**Kick-off: enclosed robot floor track, 4 m**

Our customers tend two or three machines with one industrial arm, and the arm cannot reach them all from a fixed spot. They need an enclosed floor track, 4 m long: a straight powered axis that carries the arm along the floor. We expect to build 60 a year, to order.

**Targets**
- Carry 1,000 kg, arm and tool included, at 600 mm/s, with 2 m/s² of acceleration.
- At least 2,300 mm of programmable travel. Return to a taught position within 0.2 mm.
- Withstand the arm's emergency stop, which tips the track sideways with 37 kN·m, anywhere along the travel.
- If control is lost at full speed, load and motor force, the track itself must stop the carriage.
- Fit a floor bay of 4,500 x 1,350 mm, moving cables included. The floor may be 12 mm out of level and takes M16 anchors.
- Hold the arm's foot 550 to 750 mm above the floor. It bears at the corners of a 400 x 415 mm rectangle; its bolt holes differ from order to order.
- Weigh no more than 2,000 kg without the arm, for the hall crane.

**Connections**
The arm's cabinet has one spare axis drive, 400 V three-phase, for a motor of 2.9 kW. The arm's own cables, 22 and 14 mm thick, must travel with it.

**Surroundings**
The track stands in a fenced, dry cell where dust and swarf fall. These must not drop onto its working surfaces. It runs two shifts, with at most one lubrication visit a month. The drive must be adjustable and removable with the arm in place.

**Maker**
Our own steel fabrication and machine shop. Its longest mill takes 2,440 mm in one hold, and it has no furnace.

# The design

## What the arm does to the track

The moving mass is 1,000 kg of payload, about 530 kg of carriage and riser, and about 470 kg for the rotor's inertia seen through the gearing: 2,000 kg. At 2 m/s², with about 0.3 kN of friction, that needs 4.3 kN.

The emergency stop sizes the structure. With guides 680 mm apart, 37 kN·m gives 37 / 0.68 = 54 kN a side. The carried weight adds or removes 7.5 kN, so one guide sees 62 kN down and the other 47 kN of lift.

## Keeping swarf off a moving carriage

**1. A fixed cover, with the carriage as a ring round it.** For 2,300 mm of travel, bellows would have to fold from about 2,680 mm into 375 mm at each end, and swarf collects in folds. A fixed 3 mm cover has no moving part. The carriage passes beneath its edges, up outside its lips and over its top. It clears the lips by 5 mm and the cover's screw heads by 5.25 mm. The side slots stay open: the rails lie 33 mm inside the lips, but drifting dust may still need brushes there, to be tested.

**2. Two upward-facing size 35 rails, 680 mm apart, with three blocks each.** A 400 mm gauge would raise the lift to 37 / 0.4 - 7.5 = 85 kN. The riser sits 145 mm left of the carriage's middle, so the left-hand block takes about 33 of the 62 kN. Its static rating is about 69 kN, 2.1 times that; the maker must confirm this for shocks.

## A drive that fits under the cover

**3. Rack and pinion.** A 40 mm ball screw of 20 mm lead must turn at 1,800 rpm for 600 mm/s, but over 3.3 m it whirls at about 900 rpm. A rack has no such limit. It lies on the rear beam's inner side, under the cover; on the outside it would collect swarf.

**4. A 2.9 kW servo, a 10:1 right-angle reducer and a 24-tooth module 3 pinion.** The motor lies along the bed, since only 244 mm separates the cross members from the cover's ribs.

| Quantity | Needed | Given |
|---|---|---|
| Speed | 600 mm/s | 150 rpm x 240 mm = 600 mm/s |
| Force while accelerating | 4.3 kN | 18.6 x 10 x 0.94 / 0.0382 = 4.6 kN continuous, 11 kN peak |
| Reducer torque at 11 kN peak | 420 N·m | 450 N·m |
| Pinion's shrink fit | 420 N·m | 750 N·m |

**5. An adjustable ductile iron bracket.** It holds the reducer at its output flange, close to the pinion. Two draw screws and a push screw set the mesh, drawn with 0.06 mm of backlash; five M12 screws in slots lock it. With the right end cover off, a spanner reaches them through the carriage's open end.

## Holding the ring shut

**6. Thirteen M12 screws a side.** The lift acts 67.5 mm inboard of the side plate, so it pries the joint with 47 x 0.0675 = 3.2 kN·m. Five screws at 55 kN on a joint 25 mm wide resist (275 - 47) x 0.0125 = 2.9 kN·m, which is too little. Eight more from below raise this to 8.4 kN·m. The deck is 25 mm plate.

## A 4 m bed from a 2.44 m mill

**7. Two hot-finished S355 tubes, 180 x 100 x 12, with five cross members.** A solid plate bed 60 mm thick would weigh about 1,470 kg alone; each tube weighs about 180 kg. With 62 kN in the middle of one 875 mm span, taken as simply supported, bending is about 55 MPa. The 12 mm wall is there for the feet's gussets, which end halfway up it. I estimate 190 MPa at their tips. Stress in a wall bent like this goes with 1/t², so 8 mm would see about 430 MPa, above even S355's yield. In S235, 12 mm would leave only 235 / 190 = 1.24, where 1.5 is usual. S355 gives 355 / 190 = 1.87.

**8. Rail and rack seats in two lengths each.** None exceeds 1,990 mm, so each half of the welded bed is milled in one hold. Every seat has a shoulder that sets its rail or rack straight.

**9. Ten screw feet on floor plates.** A foot can rise 16 mm and keep 16 mm of hold-down thread. An emergency stop lifts one side's feet with 37 / 0.94 - 7.5 = 32 kN; the M16 anchors' hold in the buyer's floor is to be worked out.

## The ends of travel

**10. Three lines of defence.** Buffers touch 2,830 mm apart. Limit switches trip 125 mm earlier and software stops 10 mm before that, which leaves 2,560 mm. From full speed the drive stops in 86 mm, and the brake alone in 104 mm.

A runaway brings 0.5 x 2,000 x 0.6² = 360 J, plus 11 kN x 75 mm = 825 J of motor work: 1,185 J against the buffer's 1,400 J. Steel blocks on the front beam, pinned and screwed, must take its 50 kN. At that force motor and slowing rotor load the reducer with (11 + 0.47 x 39 / 2) x 38.2 = 770 N·m, above its 450 and the shrink fit's 750: a stronger reducer and pinion fit, or a torque limiter, are to be worked out.

## Arm, oil and cables

**11. A welded riser.** It lifts the foot to 644 mm. Four 130 mm pads at 400 x 415 mm stay undrilled until an order names its arm. The offset to the left leaves room for the lubricator.

**12. Timed oil.** A 2 l pump feeds six blocks and a felt pinion that oils the rack. Three tubes cross in a groove under the deck.

**13. A drag chain behind the bed, 45 x 100 mm inside.** Two lanes are kept for the arm's cables. Swarf can drop into the tray, so it needs a fixed roof above the chain, open towards the carriage. How high the upper run can bow as the carriage pushes it is to be worked out first, then the roof's height and its posts within the bay. The track's cables end in a terminal box with four different sockets.

**Bought:** rails, blocks, rack set, reducer, motor with brake and encoder, buffers, switches, lubricator, chain, terminal box, fasteners.

## Making 60 a year

- **Beams, ribs, posts, seats:** stock sections, sawn. Holes that must line up are drilled after welding.
- **Feet, gussets, riser plates:** laser-cut and welded. Bed and riser go out for stress relief, then are milled.
- **Covers, tray, small brackets:** laser-cut and folded, with one bend radius per thickness.
- **Deck and carriers:** plate, milled all over, with each carrier's three block seats in one cut.
- **Drive bracket:** sand-cast by an outside foundry, with 1.1° of draft and 5 mm of stock on its top, underside and reducer seat.
- **Stops and buffer lugs:** square bar, sawn and drilled.
- **Felt axle, pinion washer:** turned.
- **Cable clamps:** nylon powder printing, which needs no mould for their seven cable lanes.

## Assembly and service

1. Level the bed. Tighten the hold-down screws to 40 N·m only, because they bend the foot over its levelling screw.
2. Clamp rails and racks to their shoulders, screw them down, and dowel the racks. Slide on the blocks.
3. Fit stops and switches, then the carriers. Each buffer lug is reamed together with the front carrier and stays with its seat.
4. Lower the drive in, slide it under the rear carrier, and set the mesh.
5. Fit the cover's supports. Close the ring loosely, run it along the rails, tighten, then ream and dowel.
6. Slide in the middle cover and fit the end covers, riser, lubricator, chain and cables.

To remove the drive, take off the covers, unscrew it and draw it inward onto timbers. Roll the carriage away, arm included, and hoist the drive out.

## Check against the brief

| Target | Verdict |
|---|---|
| 1,000 kg at 600 mm/s and 2 m/s² | Met by calculation: 11 kN peak against 4.3 kN while accelerating |
| Travel 2,300 mm | Met: 2,560 mm |
| Return within 0.2 mm | To be tested; reducer play, still to be specified, adds to the mesh's 0.06 mm |
| 37 kN·m emergency stop | To be tested; about 190 MPa at the gusset tips, against S355's yield of 355 |
| Runaway stop | Met on energy: 1,185 of 1,400 J; the pinned stops are to be tested, and the drive's overload is open |
| Bay 4,500 x 1,350 mm | Met without the tray's roof: about 4,030 x 1,190 mm, with the chain's loop at its far end; the roof's posts must fit into the other 160 mm of width |
| Floor 12 mm out of level, M16 anchors | Met: 16 mm; the anchors' hold is open |
| Arm's foot at 550 to 750 mm | Met: 644 mm |
| 2,000 kg | Met by estimate: about 1,450 kg summed by piece, which leaves 550 kg for the stronger covers and the tray's roof |
| Spare drive, 400 V, 2.9 kW | Met: the motor is rated 400 V, 2.9 kW |
| Arm's cables | Lanes provided; the buyer must confirm that the 22 mm cable accepts a bend of 150 mm, 6.8 diameters, or the chain needs a larger radius |
| Falling swarf | Met for rails and rack against straight fall; dust through the side slots is to be tested, and the chain's open tray misses the target |
| Two shifts, monthly lubrication | Life of guides, rack and welds to be worked out from the arm's cycle; oil use to be tested |
| Drive service with the arm on | Provided for; to be tested |

**Weak spots.** The covers must not be walked on, but a fitter at the arm will step on them. Sheet, ribs and spine must carry a person at any edge, yet clear the carriage and leave the 600 mm gap between ribs through which the 580 mm long drive is hoisted; their sizes are to be worked out, and add weight. Both buffers sit 220 mm off the centre line, so a hit also twists the carriage with 50 x 0.22 = 11 kN·m, to which the drive's push adds 11 x 0.229 = 2.5; the blocks' load from this and the arm's forward pitch is to be worked out. The rack is open inside the bed and relies on the cell's fence as its guard.

## Covers that give way underfoot

The model that follows still has the light covers, an open chain tray and a drive that a runaway into the buffer can overload. All three hold up its release.

design.py (build123d, millimetres) builds the pieces and their assembly, and ends with product, the parts list, where each made piece names the folder of its shop programs. Its other words: bodies: what moves as one, the first standing still; joins: how the copies of a body hold; joints: a tree, each at 0 in the pose drawn; stops: copies that meet at the end of a range; loops: pins that close a linkage; couples: gears, screws, belts and cables; cables: drawn only; order: each copy with the way it comes from, and how far; show: about six seconds of the product at work; limp: a chain's hinge; carries: the load of its use; yearly: how many are made in a year; spec: the ratings, loads, sizes and flows of such a product; drives: what moves each axis; tools: tool points with their payload; unit: two parts of one bought reducer or screw; tolerances: datums, sizes and fits that matter, by piece. Part 1 of 4:

FILE: design.py
"""Enclosed 4 m floor track for an industrial robot: one servo axis, helical rack and pinion, 1,000 kg on the carriage."""
import math
from typing import NamedTuple

from build123d import *


# ---------------------------------------------------------------- sizes
# Bed
BED_L, BED_W = 4000, 780
RAIL_Y, RAIL_Z = 340, 250
BEAM_W, BEAM_H = 100, 180
BEAM_WALL, BEAM_R = 12, 18  # hot-finished tube (EN 10210), whose outer wall carries the feet's gussets
SEAT_W, SEAT_T = 70, 12
SEAT_SHOULDER, SEAT_BAR = 4, 20  # seat and shoulder are milled out of this bar on the welded bed
SEAT_JOINT = 40  # each seat is two bars, butt welded near the middle, as the gantry mill takes half the bed at a time
END_T, CAP_T = 10, 20
END_Z = 70
END_SCREW_Z = (110, 190)
CROSS_W, CROSS_H, CROSS_WALL, CROSS_R = 100, 50, 6, 9
CROSS_COPE = 4  # a cross member's ends follow the beams' round corners so far, to close the welds' roots
VENT_D = 6
BEAM_L = BED_L - 2 * (END_T + CAP_T)
BEAM_TOP = RAIL_Z - SEAT_T
BEAM_Z = BEAM_TOP - BEAM_H
INNER_Y = RAIL_Y - BEAM_W / 2
CROSS_TOP = BEAM_Z + CROSS_H

# Feet
FOOT_PITCH, FEET = 875, 5  # a side
FOOT_W, FOOT_D, FOOT_T, FOOT_R, FOOT_Z = 180, 120, 15, 10, 73  # lowest setting
FLOOR_NUT_H = 13  # weld nuts lengthen the floor plate's threads: a foot raised by 16 keeps 16 of thread
JACK_OUT, JACK_L, HOLD_PITCH = 80, 130, 82
GUSSET_D, GUSSET_H, GUSSET_TOE, GUSSET_CROWN = 68, 60, 30, 15
FLOOR_L, FLOOR_W, FLOOR_T, FLOOR_R = 290, 120, 20, 15
ANCHOR_D, ANCHOR_PITCH, DIMPLE_D, DIMPLE_DEPTH = 18, 236, 24, 5  # for M16 anchors, set on site before an arm is run
STATIONS = [(k - FEET // 2) * FOOT_PITCH for k in range(FEET)]

# Covers and their spine
COVER_Z, COVER_T, COVER_LIP = 365, 3, 18  # dust covers, not to be walked on
SEAM_X, SEAM_GAP = 990, 2
COVER_SCREW_PITCH, COVER_SCREW_Y, END_RIB_X = 56, 220, 1938
RIB_W, RIB_L, RIB_T, BATTEN_W, BATTEN_X = 100, 720, 10, 60, (330, 1465)
SPINE_L, SPINE_W, SPINE_H, POST_W, TUBE_WALL, TUBE_R = 3960, 60, 40, 50, 3, 5
POST_FOOT_L, POST_FOOT_W, POST_FOOT_T, POST_SCREWS = 80, 130, 10, (50, 100)
LIP_NOTCH = 7
RIB_TOP = COVER_Z - COVER_T
RIB_Z = RIB_TOP - RIB_T
SPINE_Z = RIB_Z - SPINE_H
POST_Z = CROSS_TOP + POST_FOOT_T
NOTCH_Z = COVER_Z - COVER_LIP - 1
END_POST_H = NOTCH_Z - BEAM_TOP
MIDDLE_COVER_L = 2 * SEAM_X - SEAM_GAP
END_COVER_L = BED_L / 2 - SEAM_X - SEAM_GAP / 2
END_COVER_X = (BED_L - END_COVER_L) / 2

# Size 35 profile guides (ISO 12090-1)
RAIL_L, RAIL_W, RAIL_H, RAIL_PITCH, RAIL_HOLES, RAIL_CAP_D, RAIL_SUNK = 3900, 34, 29, 80, 49, 14, 12
RAIL_WAIST, RAIL_CROWN, RAIL_PLAY = 24, 27, 0.04
BLOCK_L, BLOCK_BODY, BLOCK_W, BLOCK_H, BLOCK_FLANGE, BLOCK_SCREWS = 112, 80, 100, 48, 18, (62, 82)
BLOCK_X, NIPPLE_Z, ELBOW_OUT = (-370, 0, 370), 39, 9

# Carriage; its x sizes count from its own middle
CARRIAGE_X, HALF_STROKE = -50, 1415  # to where a buffer touches
DECK_L, DECK_W, DECK_T = 950, 840, 25
SIDE_T, SIDE_H, CARRIER_T, SHOULDER_W, SHOULDER_H = 25, 50, 25, 30, 35
DECK_SCREW_PITCH, DECK_SCREWS = 215, 5
FRONT_CARRIER_W, DOWEL_X, DOWEL_GRIP = 250, 300, 15
REAR_CARRIER_STEPS = ((-DECK_L / 2, 135), (40, 155), (288, 230))  # from where and how wide: beside the motor, beside the reducer, over the bracket's cheek
# Five deck screws and eight tie screws a side, at 55 kN each, keep the ring shut under an arm's 37 kN m in an emergency stop (47 kN of lift on one rail)
TIE_X, TIE_SUNK, TIE_THREAD, SHOULDER_X = (100, 272, 328, 460), 14, 17, (50, 385)  # each side of the middle
DUCT_X, DUCT_W, DUCT_IN_SIDE, DUCT_IN_DECK, POCKET_R = -160, 48, 18, 5, 7  # way for the oil tubes
GATE_X, GATE_W, GATE_H = -375, 60, 34  # way for the motor cables with their plugs of 28
FEED_X, FEED_Z, FEED_D, OIL_HOLE_D = 62, 14, 10, 12
CARRIER_Z = RAIL_Z + BLOCK_H
CARRIER_TOP = CARRIER_Z + CARRIER_T
DECK_Z = CARRIER_TOP + SIDE_H
DECK_TOP = DECK_Z + DECK_T
SIDE_Y = (DECK_W - SIDE_T) / 2
SHOULDER_Y = (DECK_W - SHOULDER_W) / 2
DUCT_L = DECK_W - 2 * (SIDE_T - DUCT_IN_SIDE)

# Riser
RISER_X, RISER_L, RISER_BASE_W, RISER_CORNER, RISER_HOLE = -145, 660, 760, 38, 210
RISER_BASE_T, RISER_TOP_T, RISER_SCREWS, RISER_SUNK = 20, 15, (570, 666), 10
WALL_L, WALL_H, WALL_T = 490, 197, 15
WINDOW_W, WINDOW_H, WINDOW_SILL, WINDOW_R = 160, 125, 42, 12
RISER_RIB_W, RISER_RIB_D, RISER_RIB_PITCH = 20, 45, 326
PAD_W, PAD_T, PAD_PITCH = 130, 14, (400, 415)
RISER_DOWEL, RISER_TOOLING = 170, 195
RISER_SLOT_L, RISER_SLOT_W = 16, 12.05  # one dowel locates the riser in a reamed hole; the other clocks it in this slot, whose width is held to 0.02
WALL_Z = DECK_TOP + RISER_BASE_T
PAD_Z = WALL_Z + WALL_H + RISER_TOP_T

# Drive: module 3 helical rack, 10:1 right-angle reducer, servo on a 180 flange
MODULE, TOOTH_PITCH, PRESSURE, BACKLASH = 3, 10, 20, 0.06
RACK_L, SHORT_RACK_L, RACK_W, RACKS, RACK_X, RACK_BACK = 1000, 500, 29, 3, 370, 255  # the pinions stay in mesh with a buffer pressed home
RACK_SCREW_PITCH, RACK_SCREW_IN, RACK_DOWEL_IN, RACK_DOWEL_GRIP, RACK_GAP = 125, 9, 35, 12, 0.2
LEDGE_OVER, LEDGE_W, LEDGE_T, LEDGE_BAR = 20, 55, 20, 30  # the teeth overhang the ledge, which the pinion must clear
DRIVE_X, PINION_TEETH, PINION_W, PINION_L, PINION_HUB = 200, 24, 30, 45, 62
SHAFT_D, KEY_W, KEY_H, KEY_L, KEY_SEAT = 40, 12, 8, 40, 5  # DIN 6885 key
SHRINK = 0.045  # the pinion is shrunk on, H6/s6 selected: the fit carries 750 N m or more without play, and the key only backs it up
END_WASHER_D, END_WASHER_T, COLLAR_D, COLLAR_T = 54, 5, 50, 3.5
CUBE, CUBE_SCREWS, SPIGOT_D, SPIGOT_H, REDUCER_L = 140, 110, 100, 6, 210
FLANGE_W, FLANGE_T, FLANGE_PCD, MOTOR_SPIGOT, MOTOR_SHAFT_D, MOTOR_SHAFT_L = 180, 20, 200, 114.3, 35, 79
HUB_FROM, HUB_SLIT_L, HUB_SCREW_R, HUB_SCREW_Z = 20, 40, 26, 38  # the reducer's clamp hub
STATOR_L, BRAKE_L, ENCODER_L, ENCODER_D, POWER_SOCKET = 160, 48, 40, 110, 125
# The bracket holds the reducer at its output flange: the pinion backs 0.03 off the rack at rated force, and 0.08 at peak
BRACKET_L, BRACKET_FLOOR, BRACKET_WALL, BRACKET_BACK, BRACKET_REACH = 244, 20, 16, 90, 126  # y from the pinion's axis
BRACKET_FLANGE, BRACKET_FLANGE_L, BRACKET_GUSSET, CHEEK_T, CHEEK_TOE, CHEEK_SCREW_Y = 32, 200, 48, 30, -54, 20
BRACKET_SEAT_L, BRACKET_SEAT_R, CAST_STOCK, CAST_R, DRAFT = 176, 25, 5, 4, 1.1
JAW_STEP_Y, JAW_STEP_H = 78, 8  # the vise grips the bracket here while its seats are cut
LOCK_PITCH, LOCK_Y, SLOT_TRAVEL, SLOT_WASHER = 54, 100, 4, (13, 35, 5)  # DIN 6340 washer
DRAW_DROP, DRAW_SCREW_L = 10, 120  # two draw screws and a push screw set the mesh from behind the carriage
FELT_X, FELT_TEETH, FELT_W, FELT_BORE = 80, 18, 28, 12
AXLE_D, AXLE_THREAD, AXLE_TAIL, AXLE_FLATS, OIL_BORE = 20, 22, 4, 17, 5
CLIP_D, CLIP_T, RELIEF_D, RELIEF_W = 9, 1.1, 9.4, 4  # DIN 6799 groove and DIN 76 relief
HELIX = math.acos(MODULE * math.pi / TOOTH_PITCH)
FLANK = math.atan(math.tan(math.radians(PRESSURE)) / math.cos(HELIX))
PINION_R = PINION_TEETH * TOOTH_PITCH / math.tau
FELT_R = FELT_TEETH * TOOTH_PITCH / math.tau
PITCH_LINE = RACK_BACK - RACK_W + MODULE
DRIVE_Y, DRIVE_Z = PITCH_LINE - PINION_R, CARRIER_TOP - CUBE / 2
RACK_Z = CROSS_TOP + LEDGE_T
MESH_Z = RACK_Z + RACK_W / 2
PINION_Z = MESH_Z - PINION_W / 2
REDUCER_SEAT_Z = DRIVE_Z - CUBE / 2
BRACKET_H, BRACKET_Z = CARRIER_Z - REDUCER_SEAT_Z, REDUCER_SEAT_Z - BRACKET_FLOOR
AXLE_COLLAR = BRACKET_Z - MESH_Z - FELT_W / 2 - 0.5
AXLE_CLIP = BRACKET_Z - MESH_Z + FELT_W / 2 + 2.7

# Buffers and switches
# With payload and rotor 2,000 kg move: 360 J at 600 mm/s, and 1,185 J if the drive pushes with its peak force through a buffer's 75 of stroke
BUFFER_D, BUFFER_L, BUFFER_STUD, BUFFER_Y, BUFFER_DROP, BUFFER_FORCE = 100, 100, 35, -220, 70, 50000  # with room to bulge to 140
LUG_T, LUG_W, LUG_H, LUG_X, LUG_SCREW_PITCH, SHEAR_PIN_D = 100, 100, 120, 255, 64, 20
STOP_W, STOP_H, STOP_Z, STOP_SCREW_PITCH, STOP_SCREW_Z = 100, 214, 76, 64, (98, 198)
STOP_PAD_L, STOP_PAD_H, STOP_PAD_T = 150, 144, 20
# From 600 mm/s the drive stops in 86 (20 ms of reaction, then rated force), and the brake alone in 104 (100 ms to close, then 30 N m)
OVERRUN = 125  # from a limit switch's trip to the buffer; the controller's own limits lie 10 before the trip
DOG_L, DOG_DROP, DOG_LEG, DOG_Y, THIN = 220, 140, 30, -250, 3  # the dog covers a limit switch until the buffer is home
LIMIT_X = HALF_STROKE - OVERRUN + DOG_L / 2
SWITCH_X, SWITCH_Y, SWITCH_D, SWITCH_L, SWITCH_GAP = (-LIMIT_X, 100 - LIMIT_X, LIMIT_X), -265, 18, 55, 4
SHELF_L, SHELF_D, SHELF_H, SHELF_Z, SHELF_SLOT_PITCH, SHELF_SLOT_Z, SHELF_SLOT_L = 76, 46, 42, 120, 44, 28, 16
STOP_X = HALF_STROKE + LUG_X + LUG_T / 2 + BUFFER_L + STOP_W / 2

# Lubrication
PUMP_X, PUMP_Z = 370, 420
TANK_L, TANK_W, TANK_H, LID_L, LID_W, LID_T = 158, 104, 125, 182, 116, 25
HEAD_X, HEAD_L, HEAD_W, HEAD_H, DISPLAY_L, DISPLAY_H = -28, 97, 100, 92, 78, 48
FILLER_X, FILLER_Y, FILLER_D, GAUGE_X, GAUGE_Y, GAUGE_D = 55, -28, 48, 57, 25, 34
PUMP_GLANDS, GLAND_L, OUTLET_Y = ((12, 20), (-36, 12)), 40, -10
KNOB_Y, KNOB_Z, KNOB_D, KNOB_L = -26, 49, 16, 12
TANK_PANEL_L, TANK_PANEL_H, TANK_PANEL_Z = 72, 82, 53
STAND_L, STAND_FOOT, STAND_H, STAND_T, STAND_SCREW_PITCH, STAND_SCREW_IN = 150, 80, 174, 6, 110, 55
MANIFOLD_X, MANIFOLD_Y, MANIFOLD_L, MANIFOLD_W, MANIFOLD_H, FEEDS, FEED_PITCH = -144, 300, 150, 20, 18, 7, 16
MANIFOLD_SCREW_PITCH, FITTING_L = 132, 20
TUBE_D, SADDLE_T, SADDLE_W, SADDLE_REACH, SADDLE_OUT, SADDLE_PITCH = 4, 0.8, 10, 14, 26, 300
PUMP_Y = DECK_W / 2 - STAND_T - LID_W / 2

# Drag chain, tray and sockets
LINK_PITCH, LINK_H, LINK_W, LINK_IN_H, LINK_IN_W, LINK_PIN, LINK_BUTTON = 62.5, 62, 124, 45, 100, 16, 20
LINKS, CHAIN_R, CHAIN_Y, CHAIN_TOP, CHAIN_LOW, CHAIN_MOVING_X = 37, 150, 587, 423, 75, 67
CHAIN_FIXED_X, CHAIN_END_L, CHAIN_END_SCREW, CHAIN_SCREW_PITCH = 355, 75, 58, 60
ARM_T, ARM_W, ARM_H, TRAY_ARM_X, ARM_SCREW_Z = 6, 80, 116, (200, 650, 1300, 1935), (100, 135)  # clear of the floor plates and their anchors
TRAY_L, TRAY_W, TRAY_H, TRAY_T, TRAY_X = 2040, 140, 50, 2, 940
TOW_L, TOW_SCREW_PITCH, TOW_SCREW_Z = 100, 64, 345
CLAMP_L, CLAMP_T, CLAMP_SCREW_PITCH, CLAMP_BACK = 122, 20, 106, 100
LANES = {"power": (15, 14), "earth": (3, 5), "pump": (-5, 6), "level": (-13, 6), "encoder": (-23, 8)}  # place across the chain and diameter
ARM_LANES, CLAMP_SQUEEZE = ((36, 22), (-38, 14)), 0.5  # kept free for the power and signal cables of the buyer's arm
BOX_X, BOX_L, BOX_W, BOX_H, BOX_LID_H, BOX_WALL, BOX_R, BOX_POST, BOX_LUG = -340, 220, 120, 75, 15, 4, 6, 16, 20  # terminal box
PORTS = {"power": (22, 26), "encoder": (-22, 26), "pump": (22, 59), "level": (-22, 59)}  # y and z of a socket in one end and a gland in the other
SWITCH_PORT_X, SIDE_PORT_Z, STRIP_L, STRIP_W, STRIP_H, STRIP_Z = (35, 60, 85), 60, 110, 18, 14, 12
GLANDS = {"power": (25, 30, 28), "encoder": (16, 20, 24), "signal": (12, 15, 20)}  # thread, flats and height
EARTH_STUD_X, BOND_X, BOND_Z, EARTH_LUG_T, LOCK_WASHER_T = -10, -300, 185, 1, 0.7
GROMMET_X, GROMMET_Z, GROMMET_D, GROMMET_BORE = BOX_X + SWITCH_PORT_X[1], 88, 20, 15
CLIP_X, CLIP_Z, CLIP_BORE, CLIP_BAND, CLIP_REACH, CROSS_CLIP_Y = (-1130, -700, -250, 500, 1130), 140, 12, 1, 17, 150
MOTOR_CABLE_X = {"power": GATE_X - 14, "encoder": GATE_X + 14}
ARM_X = (BOX_X - (BOX_L + BOX_LUG) / 2, BOX_X + (BOX_L + BOX_LUG) / 2, *TRAY_ARM_X)  # the first two carry the terminal box
TRAY_FLOOR = CHAIN_LOW - LINK_H / 2
TRAY_Z = TRAY_FLOOR - TRAY_T
ARM_Z = TRAY_Z - ARM_T
TOW_TOP = CHAIN_TOP - LINK_H / 2

# Metric fasteners
PITCH = {5: 0.8, 6: 1, 8: 1.25, 10: 1.5, 12: 1.75, 16: 2, 20: 2.5}
TAP_DRILL = {5: 4.2, 6: 5, 8: 6.8, 10: 8.5, 12: 10.2, 16: 14, 20: 17.5}
CLEARANCE = {5: 6.6, 6: 6.6, 8: 9, 10: 11, 12: 13.5, 16: 17.5}
COUNTERBORE = {6: 11, 8: 15, 10: 18, 12: 20, 16: 26}
CAP_HEAD = {6: (10, 5), 8: (13, 6), 10: (16, 8), 12: (18, 10), 16: (24, 14)}
BUTTON_HEAD = {5: (9.5, 2.75, 3), 6: (10.5, 3.3, 4), 10: (17.5, 5.5, 6)}
HEX_HEAD = {8: (13, 5.3), 12: (18, 7.5), 16: (24, 10), 20: (30, 12.5)}
WASHER = {12: (13, 24, 2.5), 16: (17, 30, 3)}
LEAD_IN = 0.5
PRESS, DRIVE_FIT = 0.03, 0.01  # a dowel's tight hole is reamed so much under size, and a long one's through a screwed-up stack so much

UP, DOWN, FRONT, REAR, LEFT, RIGHT = (0, 0, 1), (0, 0, -1), (0, -1, 0), (0, 1, 0), (-1, 0, 0), (1, 0, 0)
STANDING = (Align.CENTER, Align.CENTER, Align.MIN)
HANGING = (Align.CENTER, Align.CENTER, Align.MAX)


# ---------------------------------------------------------------- hole features
class Holes(NamedTuple):
    """Equal holes: their mouths, finished size and direction, and a counterbore where a head is sunk."""
    at: list
    d: float
    depth: float
    along: tuple = DOWN
    kind: str = "drill"
    blind: bool = False
    head: float = 0
    sunk: float = 0
    run_out: float = 3  # pitches drilled under a thread

    @property
    def core(self):
        return TAP_DRILL[self.d] if self.kind == "tap" else round(self.d) - 0.2 if self.kind == "ream" else self.d

    @property
    def core_depth(self):
        return self.depth + (self.run_out * PITCH[self.d] if self.kind == "tap" else 0)


def clear(size, at, depth, along=DOWN, sunk=0):
    return Holes(at, CLEARANCE[size], depth, along, head=COUNTERBORE[size] if sunk else 0, sunk=sunk)


def tapped(size, at, depth, along=DOWN, blind=False, run_out=3):
    return Holes(at, size, depth, along, "tap", blind, run_out=run_out)


def reamed(d, at, depth, along=DOWN, blind=False):
    return Holes(at, d, depth, along, "ream", blind)


def row(count, pitch, middle=0):
    return [middle + (k - (count - 1) / 2) * pitch for k in range(count)]


def pair(pitch, middle=0):
    return row(2, pitch, middle)


def both_ways(places):
    return sorted(side * x for x in places for side in (-1, 1))


def grid(xs, ys, zs):
    xs, ys, zs = ([v] if isinstance(v, (int, float)) else v for v in (xs, ys, zs))
    return [(x, y, z) for x in xs for y in ys for z in zs]


def facing(point, way):
    """A place whose z axis points that way."""
    return Pos(*point) * {UP: Rot(), DOWN: Rot(X=180), FRONT: Rot(X=90), REAR: Rot(X=-90), LEFT: Rot(Y=-90), RIGHT: Rot(Y=90)}[way]


def mouths(holes):
    return [facing(p, tuple(-v for v in holes.along)) for p in holes.at]


def seats(holes, *places, lift=0):
    """Where the screws bear in these holes, on each placed copy of the piece."""
    return [place * mouth * Pos(Z=lift - holes.sunk) for place in places for mouth in mouths(holes)]


def drill(table):
    """Cuts a table of holes into the part that is being built."""
    for holes in table.values():
        with Locations(*mouths(holes)):
            if holes.sunk:
                CounterBoreHole(holes.d / 2, holes.head / 2, holes.sunk, holes.depth)
            elif holes.kind == "ream":
                CounterSinkHole(holes.d / 2, holes.d / 2 + LEAD_IN, holes.depth, 90)
            else:
                Hole(holes.d / 2, holes.depth)
            if holes.blind and holes.kind == "tap":
                Hole(holes.core / 2, holes.core_depth)


def folded_section(path, thickness):
    """A folded sheet's section across x, from its middle line; the inside radius is one thickness."""
    with BuildSketch(Plane.YZ) as section:
        with BuildLine():
            FilletPolyline(*path, radius=1.5 * thickness)
        trace(line_width=thickness)
    return section.sketch


def tube_section(plane, width, height, wall, radius):
    with BuildSketch(plane) as section:
        RectangleRounded(width, height, radius)
        RectangleRounded(width - 2 * wall, height - 2 * wall, radius - wall, mode=Mode.SUBTRACT)
    return section.sketch


# ---------------------------------------------------------------- bed
RAIL_SCREW_X = row(RAIL_HOLES, RAIL_PITCH)
RACK_RUN = [*[(x, RACK_L) for x in row(RACKS, RACK_L, RACK_X)], (RACK_X - (RACKS * RACK_L + SHORT_RACK_L) / 2, SHORT_RACK_L)]  # middle and length
CLIP_STANDOFF = CLIP_BORE / 2 + CLIP_BAND
BEAM_HOLES = {"rail": tapped(8, grid(RAIL_SCREW_X, 0, BEAM_H), BEAM_WALL)}
FRONT_BEAM_HOLES = BEAM_HOLES | {
    "stop": tapped(16, grid([x for m in pair(2 * STOP_X) for x in pair(STOP_SCREW_PITCH, m)], BEAM_W / 2, [z - BEAM_Z for z in STOP_SCREW_Z]), BEAM_WALL, FRONT),
    "stop pin": Holes(grid(pair(2 * STOP_X), BEAM_W / 2, [z - BEAM_Z for z in STOP_SCREW_Z]), SHEAR_PIN_D + 1, BEAM_WALL, FRONT),
    "switch": tapped(6, grid([x for s in SWITCH_X for x in pair(SHELF_SLOT_PITCH, s)], BEAM_W / 2, SHELF_Z + SHELF_SLOT_Z - BEAM_Z), BEAM_WALL, FRONT),
    "clip": tapped(6, grid(CLIP_X, BEAM_W / 2, CLIP_Z - BEAM_Z), BEAM_WALL, FRONT)}
REAR_BEAM_HOLES = BEAM_HOLES | {
    "tray": tapped(8, grid(ARM_X, BEAM_W / 2, [z - BEAM_Z for z in ARM_SCREW_Z]), BEAM_WALL, FRONT),
    "earth": tapped(6, grid(BOND_X, BEAM_W / 2, BOND_Z - BEAM_Z), BEAM_WALL, FRONT),
    "outer grommet": Holes(grid(GROMMET_X, BEAM_W / 2, GROMMET_Z - BEAM_Z), GROMMET_D, BEAM_WALL, FRONT),
    "inner grommet": Holes(grid(GROMMET_X, -BEAM_W / 2, GROMMET_Z - BEAM_Z), GROMMET_D, BEAM_WALL, REAR)}


def vent(wall):
    """Lets the air out of a tube while it is welded shut and stress relieved."""
    return {"vent": Holes(grid(0, 0, 0), VENT_D, wall, UP)}


def beam(holes):
    with BuildPart() as part:
        extrude(tube_section(Plane.YZ.shift_origin((0, 0, BEAM_H / 2)), BEAM_W, BEAM_H, BEAM_WALL, BEAM_R), BEAM_L / 2, both=True)
        drill(holes | vent(BEAM_WALL))
    return part.part


def make_front_beam():
    return beam(FRONT_BEAM_HOLES)


def make_rear_beam():
    return beam(REAR_BEAM_HOLES)


CROSS_MEMBER_HOLES = {
    "post": tapped(6, grid(*map(pair, POST_SCREWS), CROSS_H), CROSS_WALL),
    "clip": tapped(6, grid(-CROSS_W / 2, pair(2 * CROSS_CLIP_Y), GROMMET_Z - CLIP_REACH - BEAM_Z), CROSS_WALL, RIGHT)}


def make_cross_member():
    with BuildPart() as part:
        extrude(tube_section(Plane.XZ.shift_origin((0, 0, CROSS_H / 2)), CROSS_W, CROSS_H, CROSS_WALL, CROSS_R), INNER_Y + CROSS_COPE, both=True)
        with BuildSketch(Plane.YZ), Locations(*[(y, BEAM_H / 2) for y in pair(2 * RAIL_Y)]):
            RectangleRounded(BEAM_W, BEAM_H, BEAM_R)
        extrude(amount=CROSS_W, both=True, mode=Mode.SUBTRACT)
        drill(CROSS_MEMBER_HOLES | vent(CROSS_WALL))
    return part.part


LONG_SEAT, SHORT_SEAT = (-SEAT_JOINT, RAIL_L / 2), (-RAIL_L / 2, -SEAT_JOINT)  # from and to; a seat's x counts from the bed's middle


def within(span, places):
    return [x for x in places if span[0] < x < span[1]]


def rail_seat_holes(span):
    return {"rail": tapped(8, grid(within(span, RAIL_SCREW_X), 0, SEAT_T), SEAT_T)}


def rail_seat(span):
    with BuildPart() as part:
        with BuildSketch(Plane.YZ.offset(span[0])):
            Rectangle(SEAT_W, SEAT_T + SEAT_SHOULDER, align=(Align.CENTER, Align.MIN))
            with Locations((-RAIL_W / 2, SEAT_T)):  # the rail lies against the shoulder on its inner side
                Rectangle(SEAT_W, SEAT_SHOULDER, align=Align.MIN, mode=Mode.SUBTRACT)
        extrude(amount=span[1] - span[0])
        drill(rail_seat_holes(span))
    return part.part


def make_long_rail_seat():
    return rail_seat(LONG_SEAT)


def make_short_rail_seat():
    return rail_seat(SHORT_SEAT)


def rack_screw_x(middle, length):
    return row(length // RACK_SCREW_PITCH, RACK_SCREW_PITCH, middle)


def rack_dowel_x(middle, length):
    return pair(length - 2 * RACK_DOWEL_IN, middle)


LEFT_LEDGE, RIGHT_LEDGE = (RACK_X - RACKS * RACK_L / 2 - SHORT_RACK_L - LEDGE_OVER, 0), (0, RACK_X + RACKS * RACK_L / 2 + LEDGE_OVER)
LEDGE_Y = INNER_Y - LEDGE_W / 2
LEDGE_SHOULDER = RACK_BACK - LEDGE_Y
LEDGE_LINE = LEDGE_SHOULDER - RACK_SCREW_IN


def rack_seat_holes(span):
    return {
        "rack": tapped(8, grid([x for rack in RACK_RUN for x in within(span, rack_screw_x(*rack))], LEDGE_LINE, LEDGE_T), LEDGE_T),
        "dowel": reamed(8 - PRESS, grid([x for rack in RACK_RUN for x in within(span, rack_dowel_x(*rack))], LEDGE_LINE, LEDGE_T), RACK_DOWEL_GRIP, blind=True)}


def rack_seat(span):
    with BuildPart() as part:
        with BuildSketch(Plane.YZ.offset(span[0])):
            Rectangle(LEDGE_W, LEDGE_BAR, align=(Align.CENTER, Align.MIN))
            with Locations((LEDGE_SHOULDER, LEDGE_T)):  # the racks' backs lie against the shoulder
                Rectangle(LEDGE_W, LEDGE_BAR, align=(Align.MAX, Align.MIN), mode=Mode.SUBTRACT)
        extrude(amount=span[1] - span[0])
        drill(rack_seat_holes(span))
    return part.part


def make_left_rack_seat():
    return rack_seat(LEFT_LEDGE)


def make_right_rack_seat():
    return rack_seat(RIGHT_LEDGE)


BEAM_CAP_HOLES = {"end plate": tapped(10, grid(0, [z - BEAM_Z for z in END_SCREW_Z], CAP_T), CAP_T)}


def make_beam_cap():
    with BuildPart() as part:
        with BuildSketch() as outline:
            Rectangle(BEAM_W, BEAM_H, align=(Align.CENTER, Align.MIN))
            fillet(outline.vertices().group_by(Axis.Y)[0], BEAM_R)
        extrude(amount=CAP_T)
        drill(BEAM_CAP_HOLES)
    return part.part


STOP_PAD_ROWS = [z - STOP_Z - STOP_PAD_H / 2 for z in STOP_SCREW_Z]
STOP_PAD_HOLES = {
    "stop": tapped(16, grid(pair(STOP_SCREW_PITCH), STOP_PAD_ROWS, STOP_PAD_T), STOP_PAD_T),
    "pin": reamed(SHEAR_PIN_D - DRIVE_FIT, grid(0, STOP_PAD_ROWS, STOP_PAD_T), STOP_PAD_T)}


def make_stop_pad():
    with BuildPart() as part:
        with Locations(((STOP_PAD_L - STOP_W) / 2, 0)):  # it runs on behind the block, clear of the buffer
            Box(STOP_PAD_L, STOP_PAD_H, STOP_PAD_T, align=STANDING)
        drill(STOP_PAD_HOLES)
    return part.part


FOOT_PLATE_HOLES = {
    "jack": tapped(20, grid(0, JACK_OUT, FOOT_T), FOOT_T),
    "hold": clear(16, grid(pair(HOLD_PITCH), JACK_OUT, FOOT_T), FOOT_T)}


def make_foot_plate():
    with BuildPart() as part:
        with BuildSketch() as outline:
            Rectangle(FOOT_W, FOOT_D, align=(Align.CENTER, Align.MIN))
            fillet(outline.vertices().group_by(Axis.Y)[-1], FOOT_R)
        extrude(amount=FOOT_T)
        drill(FOOT_PLATE_HOLES)
    return part.part


def make_gusset():
    with BuildPart() as part:
        with BuildSketch():
            Polygon((0, 0), (GUSSET_D, 0), (GUSSET_D, GUSSET_TOE), (GUSSET_CROWN, GUSSET_H), (0, GUSSET_H), align=None)
        extrude(amount=FOOT_T)
    return part.part


FLOOR_PLATE_HOLES = {
    "hold": tapped(16, grid(pair(HOLD_PITCH), 0, FLOOR_T), FLOOR_T),
    "anchor": Holes(grid(pair(ANCHOR_PITCH), 0, FLOOR_T), ANCHOR_D, FLOOR_T)}


def make_floor_plate():
    with BuildPart() as part:
        with BuildSketch():
            RectangleRounded(FLOOR_L, FLOOR_W, FLOOR_R)
        extrude(amount=FLOOR_T)
        with Locations((0, 0, FLOOR_T)):
            Hole(DIMPLE_D / 2, DIMPLE_DEPTH)  # seat of the levelling screw
        drill(FLOOR_PLATE_HOLES)
    return part.part


STOP_BLOCK_HOLES = {
    "beam": clear(16, grid(pair(STOP_SCREW_PITCH), STOP_W / 2, [z - STOP_Z for z in STOP_SCREW_Z]), STOP_W, FRONT),
    "pin": reamed(SHEAR_PIN_D - DRIVE_FIT, grid(0, STOP_W / 2, [z - STOP_Z for z in STOP_SCREW_Z]), STOP_W, FRONT)}


def make_stop_block():
    with BuildPart() as part:
        Box(STOP_W, STOP_W, STOP_H, align=STANDING)
        drill(STOP_BLOCK_HOLES)
    return part.part


SWITCH_BRACKET_PATH = [(THIN / 2, SHELF_H), (THIN / 2, THIN / 2), (SHELF_D, THIN / 2)]
SWITCH_BRACKET_HOLES = {"switch": Holes(grid(0, SWITCH_Y + INNER_Y, THIN), SWITCH_D + 0.5, THIN)}
SWITCH_BRACKET_SLOTS = clear(6, grid(pair(SHELF_SLOT_PITCH), THIN, SHELF_SLOT_Z), THIN, FRONT)


def make_switch_bracket():
    with BuildPart() as part:
        extrude(folded_section(SWITCH_BRACKET_PATH, THIN), SHELF_L / 2, both=True)
        with BuildSketch(*mouths(SWITCH_BRACKET_SLOTS)):
            SlotOverall(SHELF_SLOT_L, SWITCH_BRACKET_SLOTS.d)
        extrude(amount=-THIN, mode=Mode.SUBTRACT)
        drill(SWITCH_BRACKET_HOLES)
    return part.part


# ---------------------------------------------------------------- covers
END_PLATE_HOLES = {"beam": clear(10, grid(pair(2 * RAIL_Y), [z - END_Z for z in END_SCREW_Z], END_T), END_T)}


def make_end_plate():
    with BuildPart() as part:
        with BuildSketch():
            Rectangle(BED_W, NOTCH_Z - END_Z, align=(Align.CENTER, Align.MIN))
            Rectangle(BED_W - 2 * LIP_NOTCH, RIB_TOP - END_Z, align=(Align.CENTER, Align.MIN))  # rises between the cover's lips
        extrude(amount=END_T)
        drill(END_PLATE_HOLES)
    return part.part


def make_end_post():
    with BuildPart() as part:
        Box(CAP_T, BEAM_W, END_POST_H, align=STANDING)
    return part.part


def make_spine():
    with BuildPart() as part:
        extrude(tube_section(Plane.YZ.shift_origin((0, 0, SPINE_H / 2)), SPINE_W, SPINE_H, TUBE_WALL, TUBE_R), SPINE_L / 2, both=True)
    return part.part


def make_spine_post():
    with BuildPart() as part:
        extrude(tube_section(Plane.XY, POST_W, POST_W, TUBE_WALL, TUBE_R), SPINE_Z - POST_Z)
    return part.part


POST_FOOT_HOLES = {
    "screw": clear(6, grid(*map(pair, POST_SCREWS), POST_FOOT_T), POST_FOOT_T),
    "vent": Holes(grid(0, 0, POST_FOOT_T), 2 * VENT_D, POST_FOOT_T)}


def make_post_foot():
    with BuildPart() as part:
        with BuildSketch():
            RectangleRounded(POST_FOOT_L, POST_FOOT_W, TUBE_R)
        extrude(amount=POST_FOOT_T)
        drill(POST_FOOT_HOLES)
    return part.part


COVER_RIB_HOLES = {"cover": tapped(5, grid(pair(COVER_SCREW_PITCH), pair(2 * COVER_SCREW_Y), RIB_T), RIB_T)}


def make_cover_rib():
    with BuildPart() as part:
        Box(RIB_W, RIB_L, RIB_T, align=STANDING)
        drill(COVER_RIB_HOLES)
    return part.part


def make_cover_batten():
    with BuildPart() as part:
        Box(BATTEN_W, RIB_L, RIB_T, align=STANDING)
    return part.part


LIP_Y = (BED_W - COVER_T) / 2
COVER_PATH = [(-LIP_Y, -COVER_LIP), (-LIP_Y, -COVER_T / 2), (LIP_Y, -COVER_T / 2), (LIP_Y, -COVER_LIP)]
MIDDLE_COVER_HOLES = {"rib": clear(5, grid(pair(2 * SEAM_X - COVER_SCREW_PITCH), pair(2 * COVER_SCREW_Y), 0), COVER_T)}
END_COVER_SCREW_X = [x - END_COVER_X for x in (SEAM_X + COVER_SCREW_PITCH / 2, *pair(COVER_SCREW_PITCH, END_RIB_X))]
END_COVER_HOLES = {"rib": clear(5, grid(END_COVER_SCREW_X, pair(2 * COVER_SCREW_Y), 0), COVER_T)}


def cover(length, holes):
    with BuildPart() as part:
        extrude(folded_section(COVER_PATH, COVER_T), length / 2, both=True)
        drill(holes)
    return part.part


def make_middle_cover():
    return cover(MIDDLE_COVER_L, MIDDLE_COVER_HOLES)


def make_end_cover():
    return cover(END_COVER_L, END_COVER_HOLES)


# ---------------------------------------------------------------- carriage
DECK_SCREW_X = row(DECK_SCREWS, DECK_SCREW_PITCH)
SHOULDER_SCREW_X, TIE_SCREW_X = both_ways(SHOULDER_X), both_ways(TIE_X)
ELBOW_X = [x + BLOCK_L / 2 + ELBOW_OUT for x in BLOCK_X]
CARRIER_EDGE = DECK_W / 2 - RAIL_Y


def carrier_holes(side):
    """What both carriers have; y counts from the rail, and side is the way outward."""
    return {
        "block": clear(10, grid([x for b in BLOCK_X for x in pair(BLOCK_SCREWS[0], b)], pair(BLOCK_SCREWS[1]), CARRIER_T), CARRIER_T, sunk=11),
        "deck": tapped(12, grid(DECK_SCREW_X, side * (SIDE_Y - RAIL_Y), CARRIER_T), CARRIER_T),
        "tie": clear(12, grid(TIE_SCREW_X, side * (SIDE_Y - RAIL_Y), CARRIER_T), CARRIER_T),
        "dowel": reamed(10 - DRIVE_FIT, grid(pair(2 * DOWEL_X), side * (SIDE_Y - RAIL_Y), CARRIER_T), CARRIER_T),
        "shoulder": tapped(8, grid(SHOULDER_SCREW_X, side * (SHOULDER_Y - RAIL_Y), CARRIER_T), CARRIER_T),
        "saddle": tapped(5, grid(0, side * SADDLE_OUT, CARRIER_T), 9, blind=True),
        "oil": Holes(grid(ELBOW_X, 0, CARRIER_T), OIL_HOLE_D, CARRIER_T)}


FRONT_CARRIER_HOLES = carrier_holes(-1) | {
    "lug": clear(16, grid([x for m in pair(2 * LUG_X) for x in pair(LUG_SCREW_PITCH, m)], pair(LUG_SCREW_PITCH, BUFFER_Y + RAIL_Y), CARRIER_T), CARRIER_T),
    "lug pin": reamed(SHEAR_PIN_D - DRIVE_FIT, grid(pair(2 * LUG_X), pair(LUG_SCREW_PITCH, BUFFER_Y + RAIL_Y), CARRIER_T), CARRIER_T),
    "dog": tapped(6, grid(pair(DOG_L / 2), DOG_Y + DOG_LEG * 2 / 3 + RAIL_Y, 0), 14, UP, blind=True)}
REAR_CARRIER_HOLES = carrier_holes(1) | {
    "distributor": tapped(6, grid(pair(MANIFOLD_SCREW_PITCH, MANIFOLD_X), MANIFOLD_Y - RAIL_Y, CARRIER_T), 14, blind=True),
    "clip": tapped(6, grid((MOTOR_CABLE_X["power"] - CLIP_REACH, MOTOR_CABLE_X["encoder"] + CLIP_REACH), 0, CARRIER_T), 14, blind=True)}
LOCK_AT = [*[(x, LOCK_Y) for x in row(4, LOCK_PITCH)], ((BRACKET_L - CHEEK_T) / 2, CHEEK_SCREW_Y)]  # the drive bracket's screws, from the pinion's axis
REAR_CARRIER_SLOTS = clear(12, [(DRIVE_X + x, DRIVE_Y + y - RAIL_Y, CARRIER_T) for x, y in LOCK_AT], CARRIER_T)


def make_front_carrier():
    with BuildPart() as part:
        with Locations((0, FRONT_CARRIER_W / 2 - CARRIER_EDGE)):
            Box(DECK_L, FRONT_CARRIER_W, CARRIER_T, align=STANDING)
        drill(FRONT_CARRIER_HOLES)
    return part.part


def make_rear_carrier():
    with BuildPart() as part:
        with BuildSketch() as outline:
            with Locations((DECK_L / 2, CARRIER_EDGE)):
                for start, width in REAR_CARRIER_STEPS:
                    Rectangle(DECK_L / 2 - start, width, align=Align.MAX)
            for (_, width), (start, _) in zip(REAR_CARRIER_STEPS, REAR_CARRIER_STEPS[1:]):
                fillet(outline.vertices().sort_by_distance((start, CARRIER_EDGE - width))[0], POCKET_R)
        extrude(amount=CARRIER_T)
        with BuildSketch(*mouths(REAR_CARRIER_SLOTS)):
            SlotCenterToCenter(SLOT_TRAVEL, REAR_CARRIER_SLOTS.d, rotation=90)
        extrude(amount=-CARRIER_T, mode=Mode.SUBTRACT)
        drill(REAR_CARRIER_HOLES)
    return part.part


SHOULDER_BAR_HOLES = {  # y points outward
    "carrier": clear(8, grid(SHOULDER_SCREW_X, 0, 0), SHOULDER_H, UP, sunk=9),
    "tie": clear(12, grid(TIE_SCREW_X, SIDE_Y - SHOULDER_Y, 0), SHOULDER_H, UP, sunk=TIE_SUNK),
    "drift": clear(10, grid(pair(2 * DOWEL_X), SIDE_Y - SHOULDER_Y, 0), SHOULDER_H, UP)}  # the reamer runs out here, and a punch reaches the dowel
REAR_SHOULDER_BAR_HOLES = SHOULDER_BAR_HOLES | {
    "draw": clear(8, grid(pair(2 * LOCK_PITCH, DRIVE_X), SHOULDER_W / 2, SHOULDER_H - DRAW_DROP), SHOULDER_W, FRONT),
    "push": tapped(8, grid(DRIVE_X, SHOULDER_W / 2, SHOULDER_H - DRAW_DROP), SHOULDER_W, FRONT)}


def shoulder_bar(holes):
    with BuildPart() as part:
        Box(DECK_L, SHOULDER_W, SHOULDER_H, align=STANDING)
        drill(holes)
    return part.part


def make_shoulder_bar():
    return shoulder_bar(SHOULDER_BAR_HOLES)


def make_rear_shoulder_bar():
    return shoulder_bar(REAR_SHOULDER_BAR_HOLES)


FRONT_SIDE_PLATE_HOLES = {
    "deck": clear(12, grid(DECK_SCREW_X + TIE_SCREW_X, 0, SIDE_H), SIDE_H),
    "dowel": reamed(10 - DRIVE_FIT, grid(pair(2 * DOWEL_X), 0, SIDE_H), SIDE_H)}
REAR_SIDE_PLATE_HOLES = FRONT_SIDE_PLATE_HOLES | {
    "chain bracket": tapped(8, grid(pair(TOW_SCREW_PITCH), -SIDE_T / 2, TOW_SCREW_Z - CARRIER_TOP), SIDE_T, REAR),
    "oil feed": Holes(grid(FEED_X, -SIDE_T / 2, FEED_Z), FEED_D, SIDE_T, REAR)}


def make_front_side_plate():
    with BuildPart() as part:
        Box(DECK_L, SIDE_T, SIDE_H, align=STANDING)
        with Locations((DUCT_X, (SIDE_T - DUCT_IN_SIDE) / 2)):
            Box(DUCT_W, DUCT_IN_SIDE, SIDE_H, align=STANDING, mode=Mode.SUBTRACT)
        drill(FRONT_SIDE_PLATE_HOLES)
    return part.part


def make_rear_side_plate():
    with BuildPart() as part:
        Box(DECK_L, SIDE_T, SIDE_H, align=STANDING)
        with Locations((DUCT_X, (DUCT_IN_SIDE - SIDE_T) / 2)):
            Box(DUCT_W, DUCT_IN_SIDE, SIDE_H, align=STANDING, mode=Mode.SUBTRACT)
        with Locations((GATE_X, 0)):
            Box(GATE_W, SIDE_T, GATE_H, align=STANDING, mode=Mode.SUBTRACT)
        drill(REAR_SIDE_PLATE_HOLES)
    return part.part


RISER_DOWEL_AT = [(-RISER_DOWEL, -RISER_DOWEL), (RISER_DOWEL, RISER_DOWEL)]
DECK_HOLES = {
    "side": clear(12, grid(DECK_SCREW_X, pair(2 * SIDE_Y), DECK_T), DECK_T, sunk=13),
    "riser": tapped(16, grid(pair(RISER_SCREWS[0], RISER_X), pair(RISER_SCREWS[1]), DECK_T), DECK_T),
    "riser dowel": reamed(12 - PRESS, [(RISER_X + x, y, DECK_T) for x, y in RISER_DOWEL_AT], DOWEL_GRIP, blind=True),
    "pump": tapped(8, grid(pair(STAND_SCREW_PITCH, PUMP_X), DECK_W / 2 - STAND_SCREW_IN, DECK_T), 17, blind=True),
    "saddle": tapped(5, grid(DUCT_X - SADDLE_REACH, row(3, SADDLE_PITCH), DUCT_IN_DECK), 9, UP, blind=True),
    "tie": tapped(12, grid(TIE_SCREW_X, pair(2 * SIDE_Y), 0), TIE_THREAD, UP, blind=True, run_out=2),
    "side dowel": reamed(10 - DRIVE_FIT, grid(pair(2 * DOWEL_X), pair(2 * SIDE_Y), DECK_T), DECK_T)}  # the dowels lie flush


def make_deck():
    with BuildPart() as part:
        Box(DECK_L, DECK_W, DECK_T, align=STANDING)
        with BuildSketch(), Locations((DUCT_X, 0)):
            RectangleRounded(DUCT_W, DUCT_L, POCKET_R)
        extrude(amount=DUCT_IN_DECK, mode=Mode.SUBTRACT)
        drill(DECK_HOLES)
    return part.part


BUFFER_LUG_HOLES = {
    "carrier": tapped(16, grid(pair(LUG_SCREW_PITCH), pair(LUG_SCREW_PITCH), 0), 30, blind=True),
    "pin": reamed(SHEAR_PIN_D - DRIVE_FIT, grid(0, pair(LUG_SCREW_PITCH), 0), 30, blind=True),
    "buffer": tapped(12, grid(LUG_T / 2, 0, -BUFFER_DROP), BUFFER_STUD + 3, LEFT, blind=True)}


def make_buffer_lug():
    with BuildPart() as part:
        Box(LUG_T, LUG_W, LUG_H, align=HANGING)
        drill(BUFFER_LUG_HOLES)
    return part.part


TRIP_DOG_PATH = [(-DOG_LEG, THIN / 2 - DOG_DROP), (0, THIN / 2 - DOG_DROP), (0, -THIN / 2), (DOG_LEG, -THIN / 2)]
TRIP_DOG_HOLES = {"carrier": clear(6, grid(pair(DOG_L / 2), DOG_LEG * 2 / 3, -THIN), THIN, UP)}


def make_trip_dog():
    with BuildPart() as part:
        extrude(folded_section(TRIP_DOG_PATH, THIN), DOG_L / 2, both=True)
        drill(TRIP_DOG_HOLES)
    return part.part


# ---------------------------------------------------------------- drive mounting
DRIVE_BRACKET_HOLES = {
    "reducer": clear(10, grid(pair(CUBE_SCREWS), pair(CUBE_SCREWS), -BRACKET_FLOOR), BRACKET_FLOOR, UP, sunk=11),
    "flange": tapped(12, [(x, y, BRACKET_H) for x, y in LOCK_AT[:-1]], BRACKET_FLANGE),
    "cheek": tapped(12, [(*LOCK_AT[-1], BRACKET_H)], BRACKET_FLANGE, blind=True),
    "draw": tapped(8, grid(pair(2 * LOCK_PITCH), BRACKET_REACH, BRACKET_H - DRAW_DROP), 22, FRONT, blind=True),
    "felt axle": tapped(FELT_BORE, grid(FELT_X, PINION_R - FELT_R, -BRACKET_FLOOR), BRACKET_FLOOR, UP)}

def bracket_casting():
    """The drive bracket as cast, parted at the back of its wall: a floor between a gusset and a cheek. Cheek and flange go under the carrier."""
    parting, wall, length = Plane.XZ.offset(-BRACKET_BACK), BRACKET_BACK - BRACKET_WALL, BRACKET_BACK + CUBE / 2
    low, high = -BRACKET_FLOOR - CAST_STOCK, BRACKET_H + CAST_STOCK

    def inner(front, back):
        return lambda edge: abs(edge.center().X) < BRACKET_L / 2 - CAST_R and front - 1 < edge.center().Y < back + 1 and 0 < edge.center().Z < BRACKET_H

    with BuildPart() as part:
        for side, thick, toe, slope in ((-1, BRACKET_WALL, wall - BRACKET_GUSSET, 1), (1, CHEEK_T, CHEEK_TOE, -BRACKET_H / CHEEK_TOE)):  # the gusset passes under the reducer's neck
            with BuildSketch(parting), Locations((side * (BRACKET_L - thick) / 2, low)):
                Rectangle(thick, high - low, align=(Align.CENTER, Align.MIN))
            extrude(amount=length, taper=DRAFT)
            split(bisect_by=Plane((0, toe, 0), z_dir=(0, slope, -1)))
        for top, reach in ((high, BRACKET_WALL), (CAST_STOCK, length)):  # wall and floor
            with BuildSketch(parting), Locations((0, low)):
                Rectangle(BRACKET_L, top - low, align=(Align.CENTER, Align.MIN))
            extrude(amount=reach, taper=DRAFT)
        fillet(part.edges().filter_by(inner(CHEEK_TOE, wall)), CAST_R)
        with BuildSketch(parting), Locations((0, high)):
            Rectangle(BRACKET_FLANGE_L, BRACKET_FLANGE + CAST_STOCK, align=(Align.CENTER, Align.MAX))
        extrude(amount=BRACKET_BACK - BRACKET_REACH, taper=DRAFT)
        fillet(part.edges().filter_by(inner(BRACKET_BACK, BRACKET_BACK)), CAST_R)
    return part.part


def make_drive_bracket():
    casting = bracket_casting()
    with BuildPart() as part:
        add(casting)
        split(bisect_by=Plane.XY.offset(BRACKET_H), keep=Keep.BOTTOM)
        split(bisect_by=Plane.XY.offset(-BRACKET_FLOOR), keep=Keep.TOP)
        with BuildSketch(), Locations((0, CUBE / 2 + 1)):  # seat of the reducer's output flange
            RectangleRounded(BRACKET_SEAT_L, 2 * CUBE, BRACKET_SEAT_R, align=(Align.CENTER, Align.MAX))
        extrude(amount=BRACKET_H, mode=Mode.SUBTRACT)
        with Locations((0, JAW_STEP_Y, -BRACKET_FLOOR)):
            Box(BRACKET_L + CAST_R, BRACKET_WALL, JAW_STEP_H, align=(Align.CENTER, Align.MIN, Align.MIN), mode=Mode.SUBTRACT)
        CounterSinkHole(SPIGOT_D / 2, SPIGOT_D / 2 + 2 * LEAD_IN, BRACKET_FLOOR, 90)  # H7, for the reducer's spigot
        drill(DRIVE_BRACKET_HOLES)
    return part.part


def make_pinion_washer():
    with BuildPart() as part:
        Cylinder(END_WASHER_D / 2, END_WASHER_T, align=STANDING)
        chamfer(part.edges().filter_by(GeomType.CIRCLE).sort_by(Axis.Z)[-1], 2 * LEAD_IN)
        Hole(CLEARANCE[16] / 2)
    return part.part


OIL_OUT_Z = MESH_Z - BRACKET_Z
FELT_AXLE_HOLES = {
    "bore": Holes(grid(0, 0, AXLE_THREAD), OIL_BORE, AXLE_THREAD - OIL_OUT_Z - OIL_BORE),
    "fitting": tapped(6, grid(0, 0, AXLE_THREAD), 8),
    "outlet": Holes(grid(0, FELT_BORE / 2, OIL_OUT_Z + 2 * OIL_BORE), OIL_BORE / 2, FELT_BORE, FRONT)}


def make_felt_axle():
    with BuildPart() as part:
        with Locations((0, 0, AXLE_THREAD)):
            Cylinder(FELT_BORE / 2, AXLE_THREAD + AXLE_CLIP + AXLE_TAIL, align=HANGING)
        chamfer(part.edges().filter_by(GeomType.CIRCLE), 2 * LEAD_IN)
        Cylinder(AXLE_D / 2, AXLE_COLLAR, align=HANGING)
        with BuildSketch(Plane.XZ):
            with Locations((RELIEF_D / 2, 0)):
                Rectangle(AXLE_D, RELIEF_W, align=Align.MIN)
            with Locations((CLIP_D / 2, -AXLE_CLIP)):
                Rectangle(AXLE_D, CLIP_T + 0.05, align=(Align.MIN, Align.MAX))
        revolve(axis=Axis.Z, mode=Mode.SUBTRACT)
        with Locations(*grid(0, pair(AXLE_FLATS + THIN), -AXLE_COLLAR / 2)):
            Box(AXLE_D, THIN, AXLE_COLLAR, mode=Mode.SUBTRACT)  # spanner flats
        drill(FELT_AXLE_HOLES)
    return part.part


# ---------------------------------------------------------------- riser
RISER_BASE_HOLES = {
    "deck": clear(16, grid(pair(RISER_SCREWS[0]), pair(RISER_SCREWS[1]), RISER_BASE_T), RISER_BASE_T, sunk=RISER_SUNK),
    "dowel": reamed(12, [(*RISER_DOWEL_AT[0], 0)], RISER_BASE_T, UP)}
AT_RISER_SLOT = Pos(*RISER_DOWEL_AT[1]) * Rot(Z=45)  # it points at the reamed hole, so any riser fits any deck
RISER_TOOLING_HOLE = Holes(grid(RISER_TOOLING, RISER_TOOLING, 0), TAP_DRILL[8], RISER_BASE_T, UP)  # holds the riser on the mill


def riser_plate(width, thickness, holes):
    with BuildPart() as part:
        with BuildSketch() as outline:
            Rectangle(RISER_L, width)
            chamfer(outline.vertices(), RISER_CORNER)
            fillet(outline.vertices(), RISER_CORNER / 2)
            Circle(RISER_HOLE / 2, mode=Mode.SUBTRACT)
        extrude(amount=thickness)
        drill(holes)
    return part.part


def make_riser_base():
    plate = riser_plate(RISER_BASE_W, RISER_BASE_T, RISER_BASE_HOLES | {"tooling": RISER_TOOLING_HOLE})
    with BuildPart() as part:
        add(plate)
        with BuildSketch(AT_RISER_SLOT):
            SlotOverall(RISER_SLOT_L, RISER_SLOT_W)
        extrude(amount=RISER_BASE_T, mode=Mode.SUBTRACT)
        chamfer(part.edges(Select.LAST).group_by(Axis.Z)[0], LEAD_IN)
    return part.part


def make_riser_top():
    return riser_plate(RISER_L, RISER_TOP_T, {})


def riser_wall(length):
    with BuildPart() as part:
        with BuildSketch():
            Rectangle(length, WALL_H, align=(Align.CENTER, Align.MIN))
            with Locations((0, WINDOW_SILL + WINDOW_H / 2)):
                RectangleRounded(WINDOW_W, WINDOW_H, WINDOW_R, mode=Mode.SUBTRACT)
        extrude(amount=WALL_T)
    return part.part


def make_riser_wall():
    return riser_wall(WALL_L)


def make_riser_side():
    return riser_wall(WALL_L - 2 * WALL_T)


def make_riser_rib():
    with BuildPart() as part:
        Box(RISER_RIB_W, RISER_RIB_D, WALL_H, align=STANDING)
    return part.part


def make_robot_pad():
    with BuildPart() as part:
        Box(PAD_W, PAD_W, PAD_T, align=STANDING)  # drilled later, to the base of the buyer's arm
    return part.part


# ---------------------------------------------------------------- brackets for pump and chain
PUMP_BRACKET_PATH = [(-STAND_FOOT, STAND_T / 2), (-STAND_T / 2, STAND_T / 2), (-STAND_T / 2, STAND_H)]
PUMP_BRACKET_HOLES = {
    "deck": clear(8, grid(pair(STAND_SCREW_PITCH), -STAND_SCREW_IN, STAND_T), STAND_T),
    "pump": clear(6, grid(pair(STAND_SCREW_PITCH), 0, PUMP_Z + TANK_H + LID_T / 2 - DECK_TOP), STAND_T, FRONT)}


def make_pump_bracket():
    with BuildPart() as part:
        extrude(folded_section(PUMP_BRACKET_PATH, STAND_T), STAND_L / 2, both=True)
        drill(PUMP_BRACKET_HOLES)
    return part.part


TOW_REACH = CHAIN_Y - DECK_W / 2
CHAIN_BRACKET_PATH = [(ARM_T / 2, CARRIER_TOP + THIN - TOW_TOP), (ARM_T / 2, -ARM_T / 2), (TOW_REACH + TRAY_W / 2, -ARM_T / 2)]
CHAIN_BRACKET_HOLES = {
    "side plate": clear(8, grid(pair(TOW_SCREW_PITCH), ARM_T, TOW_SCREW_Z - TOW_TOP), ARM_T, FRONT),
    "chain": tapped(6, grid(CHAIN_MOVING_X - CHAIN_END_SCREW, pair(CHAIN_SCREW_PITCH, TOW_REACH), 0), ARM_T),
    "clamp": tapped(6, grid(CHAIN_MOVING_X - CLAMP_BACK, pair(CLAMP_SCREW_PITCH, TOW_REACH), 0), ARM_T),
    "earth": tapped(6, grid(CHAIN_MOVING_X - CLAMP_BACK, TOW_REACH / 2, 0), ARM_T)}


def make_chain_bracket():
    with BuildPart() as part:
        extrude(folded_section(CHAIN_BRACKET_PATH, ARM_T), TOW_L / 2, both=True)
        drill(CHAIN_BRACKET_HOLES)
    return part.part


ARM_REACH = CHAIN_Y - BED_W / 2
TRAY_ARM_PATH = [(ARM_T / 2, ARM_H), (ARM_T / 2, ARM_T / 2), (ARM_REACH + TRAY_W / 2, ARM_T / 2)]
TRAY_ARM_HOLES = {
    "beam": clear(8, grid(0, ARM_T, [z - ARM_Z for z in ARM_SCREW_Z]), ARM_T, FRONT),
    "tray": tapped(6, grid(0, pair(CHAIN_SCREW_PITCH, ARM_REACH), ARM_T), ARM_T),
    "box": tapped(6, grid(0, pair(BOX_W - BOX_LUG, ARM_REACH), ARM_T), ARM_T)}


def make_tray_arm():
    with BuildPart() as part:
        extrude(folded_section(TRAY_ARM_PATH, ARM_T), ARM_W / 2, both=True)
        drill(TRAY_ARM_HOLES)
    return part.part


TRAY_SIDE = (TRAY_W - TRAY_T) / 2
CHAIN_TRAY_PATH = [(-TRAY_SIDE, TRAY_H), (-TRAY_SIDE, TRAY_T / 2), (TRAY_SIDE, TRAY_T / 2), (TRAY_SIDE, TRAY_H)]
CHAIN_TRAY_HOLES = {
    "arm": clear(6, grid([x - TRAY_X for x in TRAY_ARM_X], pair(CHAIN_SCREW_PITCH), TRAY_T), TRAY_T),
    "chain": clear(6, grid(CHAIN_FIXED_X - CHAIN_END_SCREW - TRAY_X, pair(CHAIN_SCREW_PITCH), 0), TRAY_T, UP),
    "clamp": clear(6, grid(CHAIN_FIXED_X - CLAMP_BACK - TRAY_X, pair(CLAMP_SCREW_PITCH), 0), TRAY_T, UP)}


def make_chain_tray():
    with BuildPart() as part:
        extrude(folded_section(CHAIN_TRAY_PATH, TRAY_T), TRAY_L / 2, both=True)
        drill(CHAIN_TRAY_HOLES)
    return part.part


CABLE_CLAMP_HOLES = {"screw": clear(6, grid(0, pair(CLAMP_SCREW_PITCH), LINK_H / 2), LINK_H / 2)}
